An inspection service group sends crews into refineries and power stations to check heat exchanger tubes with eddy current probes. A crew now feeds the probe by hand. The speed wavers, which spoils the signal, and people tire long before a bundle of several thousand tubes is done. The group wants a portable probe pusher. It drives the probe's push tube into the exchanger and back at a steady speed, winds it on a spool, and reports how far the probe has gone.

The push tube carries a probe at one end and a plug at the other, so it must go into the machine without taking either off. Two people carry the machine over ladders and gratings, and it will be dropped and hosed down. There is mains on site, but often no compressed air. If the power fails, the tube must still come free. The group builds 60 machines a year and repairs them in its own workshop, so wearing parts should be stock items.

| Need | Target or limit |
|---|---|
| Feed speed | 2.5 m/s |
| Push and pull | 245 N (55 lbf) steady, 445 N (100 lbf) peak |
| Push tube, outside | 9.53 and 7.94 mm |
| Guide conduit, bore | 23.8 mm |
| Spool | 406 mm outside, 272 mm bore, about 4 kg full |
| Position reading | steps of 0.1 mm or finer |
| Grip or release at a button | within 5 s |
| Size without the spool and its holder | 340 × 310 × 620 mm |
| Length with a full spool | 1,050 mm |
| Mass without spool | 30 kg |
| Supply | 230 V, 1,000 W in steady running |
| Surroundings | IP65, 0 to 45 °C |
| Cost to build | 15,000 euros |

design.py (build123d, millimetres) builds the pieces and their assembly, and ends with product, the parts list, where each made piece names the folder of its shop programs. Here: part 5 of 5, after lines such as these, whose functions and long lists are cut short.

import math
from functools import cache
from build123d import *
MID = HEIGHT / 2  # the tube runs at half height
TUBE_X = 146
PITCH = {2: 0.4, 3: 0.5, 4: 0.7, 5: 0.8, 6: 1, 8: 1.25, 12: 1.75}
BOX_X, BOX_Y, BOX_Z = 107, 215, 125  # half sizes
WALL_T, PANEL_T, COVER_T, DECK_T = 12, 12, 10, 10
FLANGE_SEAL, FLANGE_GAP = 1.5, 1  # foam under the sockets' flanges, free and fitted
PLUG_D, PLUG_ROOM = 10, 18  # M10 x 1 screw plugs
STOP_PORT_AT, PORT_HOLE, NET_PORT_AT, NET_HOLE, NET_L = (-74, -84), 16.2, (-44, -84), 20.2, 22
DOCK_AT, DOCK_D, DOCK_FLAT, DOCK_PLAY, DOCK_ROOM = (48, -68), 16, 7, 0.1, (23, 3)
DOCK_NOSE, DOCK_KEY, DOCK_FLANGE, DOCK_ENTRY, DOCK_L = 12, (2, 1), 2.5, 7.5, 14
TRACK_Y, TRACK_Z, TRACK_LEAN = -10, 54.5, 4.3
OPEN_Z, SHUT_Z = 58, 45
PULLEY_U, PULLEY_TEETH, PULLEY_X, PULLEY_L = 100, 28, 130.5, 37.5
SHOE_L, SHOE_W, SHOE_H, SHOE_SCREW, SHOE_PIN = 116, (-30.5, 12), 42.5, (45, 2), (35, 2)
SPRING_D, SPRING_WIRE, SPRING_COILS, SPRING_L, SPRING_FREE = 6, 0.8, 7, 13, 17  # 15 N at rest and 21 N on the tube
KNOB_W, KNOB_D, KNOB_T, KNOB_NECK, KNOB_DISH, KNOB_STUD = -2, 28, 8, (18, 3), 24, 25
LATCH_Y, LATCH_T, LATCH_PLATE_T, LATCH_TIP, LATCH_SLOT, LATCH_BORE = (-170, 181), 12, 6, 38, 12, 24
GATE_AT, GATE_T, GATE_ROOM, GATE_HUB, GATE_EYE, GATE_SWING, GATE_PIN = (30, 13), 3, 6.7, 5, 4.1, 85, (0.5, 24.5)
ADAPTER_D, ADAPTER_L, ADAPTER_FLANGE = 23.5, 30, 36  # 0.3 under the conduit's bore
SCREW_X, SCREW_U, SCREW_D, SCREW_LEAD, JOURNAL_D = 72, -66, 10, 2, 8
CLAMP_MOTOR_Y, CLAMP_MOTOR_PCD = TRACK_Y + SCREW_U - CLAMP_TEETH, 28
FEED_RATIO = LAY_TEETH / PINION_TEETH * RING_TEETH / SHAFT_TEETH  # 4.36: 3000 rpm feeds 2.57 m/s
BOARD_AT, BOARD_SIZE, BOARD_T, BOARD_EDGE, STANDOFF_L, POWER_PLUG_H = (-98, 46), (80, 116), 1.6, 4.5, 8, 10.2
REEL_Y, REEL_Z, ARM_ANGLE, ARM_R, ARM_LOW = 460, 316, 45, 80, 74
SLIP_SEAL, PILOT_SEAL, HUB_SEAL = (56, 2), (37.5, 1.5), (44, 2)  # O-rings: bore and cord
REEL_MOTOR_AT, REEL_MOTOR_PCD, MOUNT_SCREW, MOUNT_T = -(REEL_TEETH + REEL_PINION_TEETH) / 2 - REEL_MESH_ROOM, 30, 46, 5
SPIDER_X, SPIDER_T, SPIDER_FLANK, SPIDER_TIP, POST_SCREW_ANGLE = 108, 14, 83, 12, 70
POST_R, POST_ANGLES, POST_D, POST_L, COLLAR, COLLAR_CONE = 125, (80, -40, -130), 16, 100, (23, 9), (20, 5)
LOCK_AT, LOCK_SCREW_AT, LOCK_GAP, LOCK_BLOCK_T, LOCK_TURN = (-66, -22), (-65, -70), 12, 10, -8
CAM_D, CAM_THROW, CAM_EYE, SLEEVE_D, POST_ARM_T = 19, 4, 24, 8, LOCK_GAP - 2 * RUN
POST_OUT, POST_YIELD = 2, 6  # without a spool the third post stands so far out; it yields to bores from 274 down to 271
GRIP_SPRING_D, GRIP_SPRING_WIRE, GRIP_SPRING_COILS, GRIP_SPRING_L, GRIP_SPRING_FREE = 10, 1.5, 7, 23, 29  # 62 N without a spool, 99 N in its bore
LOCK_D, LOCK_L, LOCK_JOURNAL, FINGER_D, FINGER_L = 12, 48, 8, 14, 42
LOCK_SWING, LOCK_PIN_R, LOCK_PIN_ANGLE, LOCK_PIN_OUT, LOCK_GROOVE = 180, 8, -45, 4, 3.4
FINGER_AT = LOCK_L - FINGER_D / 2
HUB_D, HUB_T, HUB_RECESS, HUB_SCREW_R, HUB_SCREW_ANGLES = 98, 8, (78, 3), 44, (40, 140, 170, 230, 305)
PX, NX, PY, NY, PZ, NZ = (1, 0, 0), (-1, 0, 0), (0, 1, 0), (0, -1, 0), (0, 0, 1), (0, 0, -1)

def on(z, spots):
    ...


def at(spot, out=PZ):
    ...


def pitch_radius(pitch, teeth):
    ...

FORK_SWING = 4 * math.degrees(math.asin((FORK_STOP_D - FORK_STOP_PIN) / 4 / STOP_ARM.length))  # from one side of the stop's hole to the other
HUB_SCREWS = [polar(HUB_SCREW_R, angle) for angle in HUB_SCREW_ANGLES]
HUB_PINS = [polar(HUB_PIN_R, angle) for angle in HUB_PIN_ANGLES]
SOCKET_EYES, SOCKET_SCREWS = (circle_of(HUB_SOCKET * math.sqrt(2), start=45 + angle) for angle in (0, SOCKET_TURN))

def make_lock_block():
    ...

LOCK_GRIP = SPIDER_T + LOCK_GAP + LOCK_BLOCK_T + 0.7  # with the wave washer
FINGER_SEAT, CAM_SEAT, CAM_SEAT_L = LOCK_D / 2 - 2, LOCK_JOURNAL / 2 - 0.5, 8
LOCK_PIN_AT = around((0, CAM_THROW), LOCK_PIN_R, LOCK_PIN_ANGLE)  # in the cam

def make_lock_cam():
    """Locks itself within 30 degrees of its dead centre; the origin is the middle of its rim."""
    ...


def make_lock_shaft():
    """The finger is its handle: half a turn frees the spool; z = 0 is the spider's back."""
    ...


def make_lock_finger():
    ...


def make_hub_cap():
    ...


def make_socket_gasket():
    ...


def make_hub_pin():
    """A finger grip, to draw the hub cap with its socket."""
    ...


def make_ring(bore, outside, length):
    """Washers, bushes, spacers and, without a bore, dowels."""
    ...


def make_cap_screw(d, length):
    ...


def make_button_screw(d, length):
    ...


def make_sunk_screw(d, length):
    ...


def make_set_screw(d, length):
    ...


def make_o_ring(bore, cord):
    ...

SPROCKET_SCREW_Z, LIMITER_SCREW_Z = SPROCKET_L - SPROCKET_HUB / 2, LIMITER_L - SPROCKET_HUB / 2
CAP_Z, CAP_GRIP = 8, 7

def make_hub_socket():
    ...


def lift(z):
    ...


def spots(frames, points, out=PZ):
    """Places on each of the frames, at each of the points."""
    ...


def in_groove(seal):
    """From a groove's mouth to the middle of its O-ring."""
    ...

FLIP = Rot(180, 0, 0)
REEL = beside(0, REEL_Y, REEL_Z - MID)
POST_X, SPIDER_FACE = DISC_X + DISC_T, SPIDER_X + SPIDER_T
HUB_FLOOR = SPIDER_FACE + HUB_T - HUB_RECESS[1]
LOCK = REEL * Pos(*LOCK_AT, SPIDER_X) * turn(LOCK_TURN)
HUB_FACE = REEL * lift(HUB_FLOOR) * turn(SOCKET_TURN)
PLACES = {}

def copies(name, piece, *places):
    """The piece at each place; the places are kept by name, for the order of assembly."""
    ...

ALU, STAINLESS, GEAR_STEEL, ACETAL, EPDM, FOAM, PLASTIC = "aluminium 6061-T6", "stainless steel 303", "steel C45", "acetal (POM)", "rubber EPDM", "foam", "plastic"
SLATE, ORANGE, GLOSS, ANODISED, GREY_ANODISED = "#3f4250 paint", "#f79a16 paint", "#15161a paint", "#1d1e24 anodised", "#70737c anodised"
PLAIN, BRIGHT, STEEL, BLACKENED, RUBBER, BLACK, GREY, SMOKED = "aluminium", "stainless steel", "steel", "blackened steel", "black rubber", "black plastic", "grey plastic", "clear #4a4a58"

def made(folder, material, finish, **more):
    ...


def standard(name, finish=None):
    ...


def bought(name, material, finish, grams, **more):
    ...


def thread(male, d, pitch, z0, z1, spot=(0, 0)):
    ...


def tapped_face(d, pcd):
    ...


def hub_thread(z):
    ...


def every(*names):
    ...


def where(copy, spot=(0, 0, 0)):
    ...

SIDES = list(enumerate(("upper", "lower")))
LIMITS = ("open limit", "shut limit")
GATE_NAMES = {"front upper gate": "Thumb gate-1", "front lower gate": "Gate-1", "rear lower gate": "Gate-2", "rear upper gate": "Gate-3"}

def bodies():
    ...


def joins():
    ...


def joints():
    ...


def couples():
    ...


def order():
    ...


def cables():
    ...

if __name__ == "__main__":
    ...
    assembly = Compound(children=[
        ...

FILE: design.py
        *copies("Lock block", make_lock_block(), REEL * lift(SPIDER_FACE + LOCK_GAP)),  # Lock block
        *copies("Lock block screw", make_cap_screw(5, 30), spots(REEL, on(SPIDER_FACE + LOCK_GAP + LOCK_BLOCK_T, [LOCK_SCREW_AT]))),  # Lock block screw
        *copies("Lock cam", make_lock_cam(), LOCK * Pos(0, -CAM_THROW, SPIDER_T)),  # Lock cam
        *copies("Lock pin", make_ring(0, 3, LOCK_GAP + LOCK_PIN_OUT), spots(PLACES["Lock cam"], on(-LOCK_PIN_OUT, LOCK_PIN_AT))),  # Lock pin
        *copies("Cam screw", make_set_screw(4, 8), LOCK * at((0, -CAM_SEAT - 8, SPIDER_T + LOCK_GAP / 2), NY)),  # Cam screw
        *copies("Lock shaft", make_lock_shaft(), LOCK),  # Lock shaft
        *copies("Lock spring", make_ring(8.4, 16, 0.5), LOCK * lift(LOCK_GRIP - 0.55)),  # Lock spring
        *copies("Lock washer", make_ring(4.3, 12, 1), LOCK * FLIP),  # Lock washer
        *copies("Lock screw", make_button_screw(4, 10), LOCK * FLIP * lift(1)),  # Lock screw
        *copies("Lock finger", make_lock_finger(), LOCK * at((0, -FINGER_SEAT, LOCK_GRIP + FINGER_AT), NY)),  # Lock finger
        *copies("Finger screw", make_sunk_screw(4, 16), LOCK * at((0, LOCK_D / 2, LOCK_GRIP + FINGER_AT), PY)),  # Finger screw
        *copies("Hub cap", make_hub_cap(), REEL * lift(SPIDER_FACE)),  # Hub cap
        *copies("Hub seal", make_o_ring(*HUB_SEAL), REEL * lift(SPIDER_FACE) * in_groove(HUB_SEAL)),  # Hub seal
        *copies("Hub screw", make_button_screw(4, 16), spots(REEL, on(SPIDER_FACE + HUB_T, HUB_SCREWS))),  # Hub screw
        *copies("Hub pin", make_hub_pin(), spots(REEL, on(HUB_FLOOR, HUB_PINS))),  # Hub pin
        *copies("Hub pin screw", make_sunk_screw(4, 12), spots(REEL, on(SPIDER_FACE, HUB_PINS), NZ)),  # Hub pin screw
        *copies("Socket gasket", make_socket_gasket(), HUB_FACE),  # Socket gasket
        *copies("Hub socket", make_hub_socket(), HUB_FACE * lift(FLANGE_GAP)),  # Hub socket
        *copies("Socket screw", make_button_screw(3, 8), spots(PLACES["Hub socket"], on(2.5, SOCKET_EYES))),  # Socket screw
    ])

    LIMITER = "ball-detent torque limiter, set to 4.1 N m within 5 %, bore 12, keyway, with timing pulley HTD 5M, 24 teeth, 15 mm belt"

    pieces = {
        "Track wall": made("track_wall", ALU, SLATE),
        "Deck": made("deck", ALU, SLATE),
        "Floor": made("floor", ALU, SLATE),
        "Front panel": made("front_panel", ALU, SLATE),
        "Rear cover": made("rear_cover", ALU, SLATE),
        "Side cover": made("side_cover", ALU, SLATE),
        "Side gasket": made("side_gasket", FOAM, RUBBER),
        "Rear gasket": made("rear_gasket", FOAM, RUBBER),
        "Heat sink": made("heat_sink", ALU, ORANGE),
        "Floor sink": made("floor_sink", ALU, ORANGE),
        "Sink screw": standard("ISO10642 M3x10", BRIGHT),
        "Handle core": made("handle_core", ALU, ORANGE),
        "Bumper": made("bumper", EPDM, "#44464f rubber"),
        "Bumper screw": standard("ISO4762 M5x20", BLACKENED),
        "Deck screw": standard("ISO10642 M4x12", BRIGHT),
        "Panel screw": standard("ISO10642 M4x20", BRIGHT),
        "Rear screw": standard("ISO10642 M4x20", BRIGHT),
        "Side screw": standard("ISO10642 M4x20", BRIGHT),
        "Earth screw": standard("ISO4762 M4x8", BRIGHT),
        "Earth tag": bought("earth tag M4, 1.5 mm2", "copper", BRIGHT, 0.8),
        "Earth washer": bought("toothed lock washer DIN 6798 A 4.3", "stainless steel", BRIGHT, 0.15),
        "Test screw": bought("self-sealing button head screw M4 x 8, O-ring under the head", "stainless steel", BLACKENED, 1.3, threads=[thread(True, 4, PITCH[4], -8, 0)]),
        "Tag screw": standard("ISO4762 M4x6", BRIGHT),
        "Screw plug": bought("screw plug M10 x 1 with captive sealing ring", "stainless steel", BRIGHT, 7, threads=[thread(True, PLUG_D, 1, -8, 0)]),
        "Gland": bought("cable gland M12 x 1.5, long thread, with O-ring, IP68", PLASTIC, BLACK, 4, threads=[thread(True, 12, 1.5, -WALL_T - 2, 0)]),
        "Vent": bought("pressure vent M12 x 1.5 with membrane and O-ring, IP67", PLASTIC, BLACK, 3, threads=[thread(True, 12, 1.5, -10, 0)]),
        "Vent nut": bought("panel nut M12 x 1.5", "brass", BRIGHT, 3.5, threads=[thread(False, 12, 1.5, 0, 4)]),
        "Coil socket": bought("circular socket, 6 pins, jam nut M18 x 1, IP67", "aluminium", BLACK, 22, threads=[thread(True, 18, 1, -18, 0), thread(True, 20, 1, 5, 15)]),
        "Coil nut": bought("panel nut M18 x 1", "brass", BRIGHT, 4.8, threads=[thread(False, 18, 1, 0, 3)]),
        "Coil cap": bought("dust cap M20 x 1 with chain", "aluminium", BLACK, 9, threads=[thread(False, 20, 1, 0, CAP_GRIP)]),
        "Coil cap rivet": bought("dust cap M20 x 1 with chain", "steel", BRIGHT, 0.9),
        "Coil chain ring": bought("dust cap M20 x 1 with chain", "stainless steel", BRIGHT, 0.9),
        "Gun socket": bought("circular socket, 19 pins, jam nut M25 x 1.5, IP67", "aluminium", BLACK, 40, threads=[thread(True, 25, 1.5, -18, 0), thread(True, 28, 1, 5, 15)]),
        "Gun nut": bought("panel nut M25 x 1.5", "brass", BRIGHT, 11.5, threads=[thread(False, 25, 1.5, 0, 4)]),
        "Gun cap": bought("shorting cap M28 x 1 with chain", "aluminium", BLACK, 18, threads=[thread(False, 28, 1, 0, CAP_GRIP)]),
        "Gun cap rivet": bought("shorting cap M28 x 1 with chain", "steel", BRIGHT, 0.9),
        "Gun chain ring": bought("shorting cap M28 x 1 with chain", "stainless steel", BRIGHT, 1.1),
        "Stop legend": bought("legend disc 44 for an emergency stop", PLASTIC, "#f2d431 plastic", 1),
        "Stop button": bought("emergency stop 22 mm, 30 mm head, twist release, 2 NC, 24 V 2 A, IP65", PLASTIC, "#e5293c plastic", 35, threads=[thread(True, 22, 1, -16, 0)]),
        "Clamp button": bought("push button 22 mm, flush, orange, 1 NO, 24 V 2 A, IP65", PLASTIC, BLACK, 20, threads=[thread(True, 22, 1, -14, 0)]),
        "Clamp button cap": bought("push button 22 mm, flush, orange, 1 NO, 24 V 2 A, IP65", PLASTIC, "#f5803a plastic", 2),
        "Button nut": bought("panel nut M22 x 1", "brass", BRIGHT, 8.7, threads=[thread(False, 22, 1, 0, 4)]),
        "Power lamp": bought("pilot lamp 10 mm, green LED, 24 V 10 mA, IP67", PLASTIC, "#17483a plastic", 5, threads=[thread(True, 10, 1, -14, 0)]),
        "Lamp nut": bought("panel nut M10 x 1", "brass", BRIGHT, 1.5, threads=[thread(False, 10, 1, 0, 3)]),
        "Earth post": bought("earth binding post M6, nickel plated, O-ring under its collar", "brass", BRIGHT, 17, threads=[thread(True, 6, 1, -16, 0)]),
        "Post washer": bought("toothed lock washer DIN 6798 A 6.4", "stainless steel", BRIGHT, 0.3),
        "Post nut": standard("ISO4032 M6"),
        "Inlet gasket": made("inlet_gasket", FOAM, RUBBER),
        "Mains inlet": bought("locking mains inlet, 250 V 16 A, with sealing cap, IP65 mated or capped", PLASTIC, BLACK, 16),
        "Inlet cap": bought("locking mains inlet, 250 V 16 A, with sealing cap, IP65 mated or capped", "rubber", RUBBER, 5),
        "Inlet screw": bought("self-sealing button head screw M3 x 8, O-ring under the head", "stainless steel", BRIGHT, 0.6, threads=[thread(True, 3, PITCH[3], -8, 0)]),
        "Mains switch": bought("two-pole mains switch 22 mm, 250 V 10 A, IP65", PLASTIC, BLACK, 25, threads=[thread(True, 22, 1, -14, 0)]),
        "Switch nut": bought("panel nut M22 x 1", "brass", BRIGHT, 8.7, threads=[thread(False, 22, 1, 0, 4)]),
        "Fuse holder": bought("panel fuse holder 5 x 20 with fuse T 10 A, 250 V, IP68", PLASTIC, BLACK, 12, threads=[thread(True, 16, 1.5, -14, 0)]),
        "Stop port": bought("M12 panel socket, A-coded, 4 pins, for the remote stop, IP67", "brass", BRIGHT, 22, threads=[thread(True, 16, 1.5, -18, 0), thread(True, 12, 1, 5, 14)]),
        "Stop bridge": bought("M12 shorting plug, A-coded, 4 pins, IP67", "brass", "red plastic", 12, threads=[thread(False, 12, 1, 0, CAP_GRIP)]),
        "Ethernet port": bought("sealed RJ45 panel coupler, jam nut M20 x 1.5, IP67", PLASTIC, BLACK, 16, threads=[thread(True, 20, 1.5, -NET_L, 0), thread(True, 22, 1.5, 5, 14)]),
        "Ethernet nut": bought("panel nut M20 x 1.5", "brass", BRIGHT, 6.2, threads=[thread(False, 20, 1.5, 0, 4)]),
        "Port cap": bought("protective cap M22 x 1.5 for a sealed RJ45 coupler, IP67", PLASTIC, BLACK, 4, threads=[thread(False, 22, 1.5, 0, CAP_GRIP)]),
        "Dock socket": bought("keyed docking socket with flat and sealing ring, 3 contacts of 10 A and 7 of 2 A, 24 V, IP67", "brass", BRIGHT, 15, threads=[thread(True, DOCK_D, 1.5, -DOCK_L, 0)]),
        "Port nut": bought("panel nut M16 x 1.5", "brass", BRIGHT, 3.2, threads=[thread(False, 16, 1.5, 0, 3)]),
        "Foot nut": made("foot_nut", STAINLESS, BRIGHT),
        "Foot pin": standard("ISO2338 6x16"),
        "Tray": made("tray", "aluminium 5052-H32", PLAIN),
        "Tray screw": standard("ISO4762 M3x14", BRIGHT),
        "Servo drive": bought("servo drive 750 W, 100 to 240 V, 5 A, 14 A peak, mains filter, dynamic brake, isolated 24 V control port with two-channel safe torque off, Ethernet, cold plate", "aluminium", GREY, 750),
        "Power supply": bought("enclosed power supply 100 to 240 V, 24 V 200 W, mains filter, conduction cooled", "aluminium", PLAIN, 480),
        "Reel driver": bought("brushless motor driver 24 V 6 A, 15 A peak, torque control with speed limit, speed and ready outputs, two-channel safe torque off, brake chopper at 26.5 V", "aluminium", GREY, 90),
        "Brake resistor": bought("braking resistor 50 ohm 50 W with thermal cut-out, aluminium housed", "aluminium", PLAIN, 50),
        "Reel resistor": bought("braking resistor 6.8 ohm 50 W with thermal cut-out, aluminium housed", "aluminium", PLAIN, 50),
        "Unit screw": standard("ISO4762 M4x6", BRIGHT),
        "Standoff": bought("hexagon standoff M3 x 8, male and female", "brass", BRIGHT, 1.5, threads=[thread(True, 3, 0.5, -5, 0), thread(False, 3, 0.5, 2, STANDOFF_L)]),
        "Control board": made("control_board", "FR4", "green plastic"),
        "Board screw": standard("ISO7380 M3x6", BRIGHT),
        "Servo case": bought("AC servo motor 80 mm, 750 W, 230 V, 2.39 N m, 3000 rpm, with encoder and shaft seal", "aluminium and steel", BLACK, 2470),
        "Servo shaft": bought("AC servo motor 80 mm, 750 W, 230 V, 2.39 N m, 3000 rpm, with encoder and shaft seal", "steel", STEEL, 125),
        "Servo screw": standard("ISO4762 M5x20", BRIGHT),
        "Servo pinion": made("servo_pinion", GEAR_STEEL, BLACKENED),
        "Servo key": bought("parallel key DIN 6885 A 6 x 6 x 20", "steel", STEEL, 5),
        "Pinion set screw": standard("ISO4026 M5x6", BRIGHT),
        "Gear case": made("gear_case", ALU, PLAIN),
        "Gear lid": made("gear_lid", ALU, PLAIN),
        "Breather": bought("gearbox breather M10 x 1 with splash baffle and oil-repellent membrane", "brass", "brass", 12, threads=[thread(True, PLUG_D, 1, -8, 0)]),
        "Lid screw": standard("ISO10642 M4x16", BRIGHT),
        "Case pin": standard("ISO2338 4x12"),
        "Case washer": standard("ISO7089 M6", BRIGHT),
        "Case bolt": standard("ISO4762 M6x16", BRIGHT),
        "Lay shaft": made("lay_shaft", GEAR_STEEL, BLACKENED),
        "Lay gear": made("lay_gear", GEAR_STEEL, BLACKENED),
        "Gear key": bought("parallel key DIN 6885 A 4 x 4 x 14", "steel", STEEL, 1.6),
        "Gear set screw": standard("ISO4026 M5x6", BRIGHT),
        "Lay bearing inner": standard("BEARING 6901"),
        "Lay bearing outer": standard("BEARING 6901"),
        "Lay spring": bought("wave washer for a 24 mm bearing, 30 N, 1.5 high when free", "spring steel", BLACKENED, 0.3),
        "Lay seal": bought("radial shaft seal DIN 3760 A 12 x 22 x 7, NBR, with garter spring", "rubber NBR", RUBBER, 4),
        "Sprocket": bought("timing pulley HTD 5M, 24 teeth, 15 mm belt, bore 12, keyway", "aluminium", PLAIN, 60, threads=hub_thread(SPROCKET_SCREW_Z)),
        "Limiter hub": bought(LIMITER, "steel", BLACKENED, 95, threads=hub_thread(LIMITER_SCREW_Z)),
        "Limiter pulley": bought(LIMITER, "aluminium", PLAIN, 40),
        "Sprocket key": bought("parallel key DIN 6885 A 4 x 4 x 20", "steel", STEEL, 2.4),
        "Sprocket screw": standard("ISO4026 M4x6", BRIGHT),
        "Lay belt": bought("timing belt round-tooth 5 mm, 15 wide, endless, 325 long, 65 teeth", "rubber", RUBBER, 19, flexible=True),
        "Carriage": made("carriage", ALU, PLAIN),
        "Rock bush": bought("polymer plain bush 35 x 39 x 14", PLASTIC, GREY, 4.7),
        "Rock seal": standard("ORING 34x2.5"),
        "Rod bush": bought("wrapped bush 12 x 14 x 15, PTFE lined", "steel", GREY, 4),
        "Slot seal": bought("spring-energised PTFE face seal 65 x 71, 2.4 high when free, 0.6 N/mm", "PTFE", GREY, 3, flexible=True),
        "Guide rod": bought("hardened and ground shaft 12 f7 x 218", "steel", BRIGHT, 193),
        "Rod block": made("rod_block", ALU, PLAIN),
        "Block screw": standard("ISO4762 M5x40", BRIGHT),
        "Block pin": standard("ISO2338 6x12"),
        "Rod screw": standard("ISO4026 M5x10", BRIGHT),
        "Screw bush": bought("sintered bronze flanged bush 8 x 12 x 12", "sintered bronze", "bronze", 7),
        "Lead screw": bought("lead screw Tr10 x 2, right and left hand, ends machined, with two bronze nuts", "steel", BRIGHT, 110),
        "Lead nut": bought("lead screw Tr10 x 2, right and left hand, ends machined, with two bronze nuts", "bronze", "bronze", 52),
        "Nut pin": standard("ISO2338 3x24"),
        "Spring stack": bought("stack of four disc springs DIN 2093 C 31.5, 690 N at 3.2 mm", "spring steel", BLACKENED, 14),
        "Nut clip": bought("external circlip DIN 471, 16 x 1", "spring steel", BLACKENED, 0.7, flexible=True),
        "Clamp gear": made("clamp_gear", "brass C360", "brass"),
        "Clamp gear screw": standard("ISO4026 M4x5", BRIGHT),
        "Motor bracket": made("motor_bracket", ALU, PLAIN),
        "Bracket screw": standard("ISO4762 M4x45", BRIGHT),
        "Clamp gearbox": bought("planetary gear motor 36 mm, 24 V, 110 rpm, 1.5 N m", "steel and zinc", STEEL, 181.7, threads=tapped_face(3, CLAMP_MOTOR_PCD)),
        "Clamp motor": bought("planetary gear motor 36 mm, 24 V, 110 rpm, 1.5 N m", "zinc steel", "grey zinc steel", 215),
        "Clamp motor shaft": bought("planetary gear motor 36 mm, 24 V, 110 rpm, 1.5 N m", GEAR_STEEL, STEEL, 11),
        "Clamp motor screw": standard("ISO10642 M3x12", BRIGHT),
        "Limit switch": bought("sub-miniature microswitch 20 mm, long overtravel, 3.5 mm stroke, 24 V 5 A", PLASTIC, BLACK, 2),
        "Switch plunger": bought("sub-miniature microswitch 20 mm, long overtravel, 3.5 mm stroke, 24 V 5 A", PLASTIC, "red plastic", 0.05),
        "Switch screw": standard("ISO4762 M2x12", BRIGHT),
        "Upper track plate": made("upper_track_plate", ALU, ANODISED),
        "Lower track plate": made("lower_track_plate", ALU, ANODISED),
        "Stop pin": standard("ISO2338 6x12"),
        "Trunnion": made("trunnion", "aluminium 7075-T6", GREY_ANODISED),
        "Trunnion screw": standard("ISO10642 M4x8", BRIGHT),
        "Trunnion clip": bought("external circlip DIN 471, 35 x 1.5", "spring steel", BLACKENED, 4, flexible=True),
        "Slot shield": made("slot_shield", ACETAL, BLACK),
        "Track shaft": made("track_shaft", STAINLESS, BRIGHT),
        "Head bearing inner": standard("BEARING 6902"),
        "Head bearing outer": standard("BEARING 6902"),
        "Tail bearing inner": standard("BEARING 6901"),
        "Tail bearing outer": standard("BEARING 6901"),
        "Shaft shim": bought("shim ring 12 x 15 x 1", "steel", STEEL, 0.5),
        "Shaft seal": bought("radial shaft seal 17 x 28 x 7, NBR", "rubber NBR", RUBBER, 5),
        "Pulley axle": made("pulley_axle", STAINLESS, BRIGHT),
        "Pulley": made("pulley", ALU, PLAIN),
        "Pulley bearing inner": standard("BEARING 6902"),
        "Pulley bearing outer": standard("BEARING 6902"),
        "Axle washer": bought("large washer ISO 7093 M6", "stainless steel", BRIGHT, 2.8),
        "Axle screw": standard("ISO7380 M6x50", BRIGHT),
        "Axle nut": made("axle_nut", "stainless steel 304", BRIGHT),
        "Belt flange": made("belt_flange", "aluminium 5052-H32", ANODISED),
        "Flange screw": standard("ISO7380 M4x8", BRIGHT),
        "Drive ring": made("drive_ring", ALU, PLAIN),
        "Ring screw": standard("ISO10642 M4x18", BRIGHT),
        "First belt": bought("timing belt round-tooth 5 mm, high-torque polyurethane with carbon cords, 250 N, 9 wide, endless, 380 long, 76 teeth", "rubber", RUBBER, 13, flexible=True),
        "Track belt": bought("timing belt round-tooth 8 mm, 30 wide, endless, 624 long, 78 teeth, smooth 15 mm middle lane, grooved grip backing of 60 Shore A", "rubber", RUBBER, 245, flexible=True),
        "Shoe": made("shoe", ALU, ANODISED, threads=[thread(False, 6, 1, SHOE_H - 15, SHOE_H, (0, KNOB_W))]),
        "Shoe pin": standard("ISO2338 5x12"),
        "Shoe screw": standard("ISO4762 M6x45", BRIGHT),
        "Roller core": bought("sealed yoke track roller 8 x 24 x 15", "steel", STEEL, 10),
        "Roller tyre": bought("sealed yoke track roller 8 x 24 x 15", "steel", STEEL, 31),
        "Roller pin": standard("ISO2338 8x30"),
        "Wheel fork": made("wheel_fork", ALU, PLAIN),
        "Fork shim": bought("shim ring DIN 988, 6 x 12 x 0.5", "stainless steel", BRIGHT, 0.3),
        "Fork screw": bought("shoulder screw 6 x 45, M5", "stainless steel", BRIGHT, 14, threads=[thread(True, 5, PITCH[5], -9.5, 0)]),
        "Fork pin": standard("ISO2338 4x12"),
        "Wheel spring": made("wheel_spring", "stainless steel 304", BRIGHT),
        "Measuring wheel": made("measuring_wheel", ALU, PLAIN),
        "Wheel bearing inner": standard("BEARING 686"),
        "Wheel bearing outer": standard("BEARING 686"),
        "Wheel shim": bought("shim ring 6 x 8 x 1", "steel", STEEL, 0.2),
        "Wheel spacer": bought("spacer tube 6.2 x 8 x 22", "aluminium", PLAIN, 1.2),
        "Wheel pin": bought("parallel pin 6 h8 x 50, stainless", "stainless steel", BRIGHT, 11),
        "Wheel pin screw": standard("ISO4026 M3x8", BRIGHT),
        "Encoder ring": bought("magnetic encoder ring 20 x 28 x 10, 44 poles", "ferrite", GREY, 13),
        "Read head": bought("magnetic read head, quadrature, 5 V 30 mA, IP67", PLASTIC, BLACK, 6),
        "Head screw": standard("ISO4762 M3x25", BRIGHT),
        "Upper rim": made("upper_rim", "PA12", GLOSS),
        "Lower rim": made("lower_rim", "PA12", GLOSS),
        "Rim insert": standard("INSERT M4x6"),
        "Window": made("window", "PC", SMOKED),
        "Blister": made("blister", "PC", SMOKED),
        "Cover bar": made("cover_bar", ACETAL, BLACK),
        "Window screw": standard("ISO7380 M4x8", BRIGHT),
        "Bar screw": standard("ISO7380 M4x12", BRIGHT),
        "Cover key": made("cover_key", ALU, ANODISED),
        "Key screw": standard("ISO7380 M4x8", BRIGHT),
        "Cover knob": made("cover_knob", STAINLESS, BRIGHT, threads=[thread(True, 6, 1, -KNOB_STUD, -3)]),
        "Latch body": made("latch_body", ALU, ANODISED),
        "Latch plate": made("latch_plate", ALU, ANODISED),
        "Latch seal": bought("bonded seal M5, 5.7 x 9.2 x 1, nitrile", "steel", STEEL, 0.3),
        "Latch bolt": standard("ISO4762 M5x20", BRIGHT),
        "Latch screw": standard("ISO4762 M4x16", BRIGHT),
        "Gate screw": standard("ISO10642 M4x18", BRIGHT),
        "Thumb gate": made("thumb_gate", "stainless steel 304", BRIGHT),
        "Gate": made("gate", "stainless steel 304", BRIGHT),
        "Gate pin": standard("ISO2338 3x10"),
        "Gate spring": standard("DIN137 M4"),
        "Gate spacer": bought("spacer sleeve 4.2 x 8 x 3, stainless", "stainless steel", BRIGHT, 0.9),
        "Conduit adapter": made("conduit_adapter", ALU, PLAIN),
        "Keeper washer": bought("thick washer DIN 7349 M4", "stainless steel", BRIGHT, 1.2),
        "Keeper screw": standard("ISO7380 M4x16", BRIGHT),
        "Entry guide": made("entry_guide", ACETAL, BLACK),
        "Guide screw": standard("ISO4762 M4x30", BRIGHT),
        "Arm case": made("arm_case", ALU, SLATE),
        "Arm cover": made("arm_cover", ALU, SLATE),
        "Arm screw": standard("ISO4762 M4x40", BRIGHT),
        "Grip": made("grip", ALU, ORANGE),
        "Grip screw": standard("ISO10642 M5x16", BLACKENED),
        "Reel foot": made("reel_foot", ALU, SLATE),
        "Foot screw": standard("ISO10642 M5x20", BRIGHT),
        "Hand screw": bought("star knob 32 with stud M8 x 20", PLASTIC, BLACK, 22, threads=[thread(True, 8, 1.25, -20, 0)]),
        "Dock plug": bought("keyed docking plug with floating flange, 3 contacts of 10 A and 7 of 2 A, 24 V, IP67", "brass", BRIGHT, 34),
        "Dock seal": standard("ORING 18x2"),
        "Reel motor": bought("flat brushless motor 68 mm, 24 V, 100 W, 0.3 N m, with Hall sensors and spring-applied brake 0.5 N m, 24 V 0.25 A", "steel and copper", STEEL, 630, threads=tapped_face(4, REEL_MOTOR_PCD)),
        "Reel motor shaft": bought("flat brushless motor 68 mm, 24 V, 100 W, 0.3 N m, with Hall sensors and spring-applied brake 0.5 N m, 24 V 0.25 A", "steel", STEEL, 9),
        "Brake cap": made("brake_cap", ALU, SLATE),
        "Brake cap screw": standard("ISO4762 M3x8", BRIGHT),
        "Motor mount": made("motor_mount", ALU, PLAIN),
        "Reel motor screw": standard("ISO10642 M4x10", BRIGHT),
        "Mount screw": standard("ISO10642 M5x16", BRIGHT),
        "Reel pinion": made("reel_pinion", STAINLESS, BRIGHT),
        "Reel pinion screw": standard("ISO4026 M3x4", BRIGHT),
        "Reel gear": made("reel_gear", ACETAL, "white plastic"),
        "Reel gear screw": standard("ISO10642 M4x14", BRIGHT),
        "Spindle": made("spindle", ALU, GREY_ANODISED),
        "Reel bearing inner": bought("thin section bearing 6808, 40 x 52 x 7, sealed", "steel", STEEL, 13),
        "Reel bearing outer": bought("thin section bearing 6808, 40 x 52 x 7, sealed", "steel", STEEL, 20),
        "Spindle shim": bought("shim ring 40 x 43 x 1", "steel", STEEL, 1.5),
        "Spindle clip": bought("external circlip DIN 471, 40 x 1.75", "spring steel", BLACKENED, 6, flexible=True),
        "Pilot seal": standard("ORING 37.5x1.5"),
        "Reel seal": bought("radial shaft seal 40 x 52 x 7, NBR", "rubber NBR", RUBBER, 10),
        "Slip ring body": bought("slip ring cartridge, 4 gold ways, with instrument socket, IP67 behind its flange", "aluminium", BLACK, 380),
        "Slip ring rotor": bought("slip ring cartridge, 4 gold ways, with instrument socket, IP67 behind its flange", "aluminium", BLACK, 70),
        "Slip ring seal": standard("ORING 56x2"),
        "Slip ring screw": standard("ISO4762 M4x12", BRIGHT),
        "Spider": made("spider", ALU, ANODISED),
        "Spider screw": standard("ISO10642 M4x16", BRIGHT),
        "Disc": made("disc", "PC", SMOKED),
        "Spool post": made("spool_post", ALU, PLAIN),
        "Post set screw": standard("ISO4026 M4x4", BRIGHT),
        "Post collar": bought("tapered urethane bush 16 x 23 x 9", "rubber", "#b3b394 plastic", 2),
        "Slide collar": bought("tapered low-friction polymer bush 16 x 23 x 9", PLASTIC, "#b3b394 plastic", 2.4),  # the spool slides on them until it lies on all three posts
        "Post cap": bought("thick washer 6.4 x 24 x 3", "aluminium", PLAIN, 3.4),
        "Cap screw": standard("ISO7380 M6x12", BLACKENED),
        "Disc washer": bought("large washer ISO 7093 M6", "stainless steel", BRIGHT, 2.8),
        "Disc screw": standard("ISO7380 M6x16", BRIGHT),
        "Post arm": made("post_arm", ALU, ANODISED),
        "Cam link": made("cam_link", ALU, ANODISED),
        "Link pin": standard("ISO2338 6x35"),
        "Adjusting bolt": standard("ISO4017 M6x45", BRIGHT),
        "Jam nut": standard("ISO4035 M6", BRIGHT),
        "Grip spring": made("grip_spring", "stainless steel 304", BRIGHT),
        "Stay screw": standard("ISO7380 M5x30", BRIGHT),
        "Stay spacer": bought("round spacer 5.3 x 10 x 9", "aluminium", PLAIN, 1.4),
        "Stay nut": standard("ISO4035 M5"),
        "Guide sleeve": bought("spacer sleeve 5.3 x 8 x 12, stainless", "stainless steel", BRIGHT, 2.7),
        "Lock block": made("lock_block", ALU, ANODISED),
        "Lock block screw": standard("ISO4762 M5x30", BRIGHT),
        "Lock cam": made("lock_cam", "brass C360", "brass"),
        "Lock pin": standard("ISO2338 3x16"),
        "Cam screw": standard("ISO4026 M4x8", BRIGHT),
        "Lock shaft": made("lock_shaft", STAINLESS, BRIGHT),
        "Lock spring": standard("DIN137 M8"),
        "Lock washer": bought("large washer ISO 7093 M4", "stainless steel", BRIGHT, 0.8),
        "Lock screw": standard("ISO7380 M4x10", BRIGHT),
        "Lock finger": made("lock_finger", ALU, PLAIN),
        "Finger screw": standard("ISO10642 M4x16", BRIGHT),
        "Hub cap": made("hub_cap", ALU, ANODISED),
        "Hub seal": standard("ORING 44x2"),
        "Hub screw": standard("ISO7380 M4x16", BRIGHT),
        "Hub pin": made("hub_pin", ALU, ANODISED),
        "Hub pin screw": standard("ISO10642 M4x12", BRIGHT),
        "Socket gasket": made("socket_gasket", FOAM, RUBBER),
        "Hub socket": bought("circular socket, 4 pins, square flange 26, for the probe, IP67 mated or not", "aluminium", "#6a6c78 paint", 14),
        "Socket screw": bought("self-sealing button head screw M3 x 8, O-ring under the head", "stainless steel", BRIGHT, 0.6, threads=[thread(True, 3, PITCH[3], -8, 0)]),
    }

    PULL = pitch_radius(8, PULLEY_TEETH) / 1000  # metres of lever at the belt
    product = {
        "name": "Tube inspection probe pusher",
        "yearly": 60,
        "pieces": pieces,
        "bodies": bodies(),
        "joins": joins(),
        "joints": joints(),
        "stops": [
            *[{"joint": f"{side} rock", "at": end, "between": [f"Stop pin-{k + 1}", "Track wall-1"]} for k, side in SIDES for end in (0, 2 * TRACK_LEAN)],
            *[{"joint": name, "at": end, "between": [copy, f"Latch body-{k // 2 + 1}"]} for k, (name, copy) in enumerate(GATE_NAMES.items()) for end in (0, GATE_SWING)],
            *[{"joint": f"{side} fork", "at": end, "between": [f"Wheel fork-{k + 1}", f"Fork pin-{k + 1}"]} for k, side in SIDES for end in (0, round(FORK_SWING, 1))],
            *[{"joint": "spool lock", "at": end, "between": ["Lock pin-1", "Spider-1"]} for end in (0, LOCK_SWING)],
            *[{"joint": "third post", "at": end, "between": [copy, "Cam link-1"]} for end, copy in ((0, "Adjusting bolt-1"), (POST_YIELD, "Post arm-1"))],
        ],
        "loops": [{"between": ["third post", "reel"], "type": "slot", "at": where("Guide sleeve-1", (0, 0, LOCK_GAP / 2)), "axis": list(PX), "along": list(PZ)}],
        "couples": couples(),
        "followers": [{"joint": name, "between": [f"Switch plunger-{k + 1}", "Carriage-1"], "toward": -1} for k, name in enumerate(LIMITS)],
        "springs": [
            *[{"copy": copy, "from": [f"{side} track", where(copy)], "to": [f"{side} fork", where(copy, (0, 0, SPRING_L))]} for (_, side), copy in zip(SIDES, every("Wheel spring"))],
            {"copy": "Grip spring-1", "from": ["third post", where("Grip spring-1")], "to": ["cam link", where("Grip spring-1", (0, 0, GRIP_SPRING_L))]},
        ],
        "drives": [
            # 2.39 N m through 4.36 to 1 at 90 %; the drive limits the peak to 445 N at the belts, and the torque limiters let go between 480 and 530 N
            {"joint": "feed", "by": ["Servo case-1", "Servo shaft-1"], "rated": round(2.39 * FEED_RATIO * 0.9, 1), "peak": round(445 * PULL, 1), "speed": round(3000 * 6 / FEED_RATIO)},
            # The bridge limits the motor to 1.38 N m: 705 N on each nut at 33 %; the guides (170 N) and the slot's seal (12 N) leave 520 N on the tube.
            # The screw locks itself
            {"joint": "clamp", "by": ["Clamp gearbox-1", "Clamp motor shaft-1"], "rated": 520, "peak": 520, "speed": round(110 / 60 * SCREW_LEAD, 1)},
            # 0.3 N m through 8.6 to 1 at 92 %; the driver holds the motor under 1630 rpm, and the brake's 4.3 N m stop a full spool within a turn
            {"joint": "reel", "by": ["Reel motor-1", "Reel motor shaft-1"], "rated": 2.4, "peak": 5, "speed": 190 * 6, "brake": True},
        ],
        "tools": [{"on": "Spider-1", "at": [TUBE_X, REEL_Y, REEL_Z], "payload_kg": 4}],  # a full spool
        # Mains, 100 to 240 V, 10 A: from the inlet through the fuse and the two-pole switch to the 24 V supply and the servo drive.
        # Earth goes to the wall, and from there, each wire on a screw of its own, to the panel, its post, the deck, the floor, both covers, the supply and the drive.
        # The coat is masked under the tags and the post's toothed washer, where the heat sinks and the tray lie, where the slot seals slide and the gear lid bears.
        # 24 V, 8.3 A: from the supply to the board. A 10 A fuse feeds the reel driver (6 A), a 2 A one the clamp's bridge (1.3 A) and the 5 V converter,
        # and a 1 A one all that leaves on thin wires: stop chains, torque enables, brake and lamp. 5 V, 1 A, short-circuit proof: controller, read head, coils' oscillators.
        # Feed motor: servo drive, 14 A peak, by the orange cable; its encoder by the black one; braking goes into the 50 ohm resistor. Disabled, the drive shorts the windings.
        # Reel motor and its Hall sensors: reel driver, one cable to the dock and one from it; the driver's chopper puts up to 100 W of braking into the 6.8 ohm resistor.
        # The driver reports the reel's speed and that it is ready, which it isn't without Hall signals from the dock; the controller stops the feed if either fails,
        # and the reel if it runs away from the measuring wheel's count.
        # Reel brake, 0.25 A: the board's output, behind the first stop relay, through the dock. Clamp motor: the board's bridge; the screw holds it.
        # A shunt measures the clamp motor's current: the feed starts only if that has reached its limit before the shut switch, which means that the tube is gripped.
        # Limit switches, clamp button, lamp, coils, gun and read head: each to a plug on the board that fits no other socket. The computer reaches the drive by the RJ45 port.
        # Stop: two chains, each through the panel's button, the gun's and the remote one to a force-guided relay that stays off until it is reset.
        # Each relay cuts one safe-torque-off channel of both drives and the clamp's closing current, and is read back; the reel's brake falls in. The clamp button can still open the clamp.
        # Where the gun or the remote stop is left off, a shorting cap closes the chains; the remote stop and its cap fit only the M12 port.
        # The probe's signals pass from the hub's socket through the slip ring to the socket on its back.
        "cables": cables(),
        # Set screws, the screws of turning and rocking pieces, and threads that pass a wall are locked with thread sealant; none of it goes near polycarbonate.
        "order": order(),
        "show": [
            {"move": {"front upper gate": GATE_SWING, "front lower gate": GATE_SWING, "rear upper gate": GATE_SWING, "rear lower gate": GATE_SWING, "clamp": TRACK_Z - OPEN_Z,
                      "spool lock": LOCK_SWING, "reel": 0}, "seconds": 0.7},
            {"move": {**dict.fromkeys(GATE_NAMES, 0), "upper rock": TRACK_LEAN, "lower rock": TRACK_LEAN, "spool lock": 0, "reel": 0}, "seconds": 0.7},
            {"move": {"clamp": 6.7, "upper fork": 3.7, "lower fork": 3.7}, "seconds": 1.2},
            {"move": {"feed": -1080, "reel": -260, "upper wheel": -3240, "lower wheel": 3240}, "seconds": 1.7},
            {"move": {"feed": 0, "reel": 0, "upper wheel": 0, "lower wheel": 0}, "seconds": 1.7},
            {"move": {"clamp": 0, "upper fork": 0, "lower fork": 0}, "seconds": 0.8},
        ],
        "spec": {
            "grams": 30000,
            "volts": 230, "watts": 1000, "ip": 65,
            "loads": [
                {"on": "Handle core-2", "newtons": 350, "way": list(PZ), "at": [0, -262, MID + BOX_Z]},
                # The probe's head, pulled against the latch at speed: 830 N make the tracks skid
                {"on": "Latch body-1", "newtons": 830, "way": list(PY), "at": [TUBE_X, LATCH_Y[0] - LATCH_T, MID + LATCH_BORE / 2 + 2]},
                {"on": "Conduit adapter-1", "newtons": 830, "way": list(NY), "at": where("Conduit adapter-1", (-ADAPTER_D / 2 + 2, 0, ADAPTER_L))},  # the conduit takes the push's reaction
                {"on": "Spool post-1", "newtons": 200, "way": list(NZ), "at": where("Spool post-1", (0, 0, POST_L - COLLAR[1]))},  # a knock
            ],
        },
    }
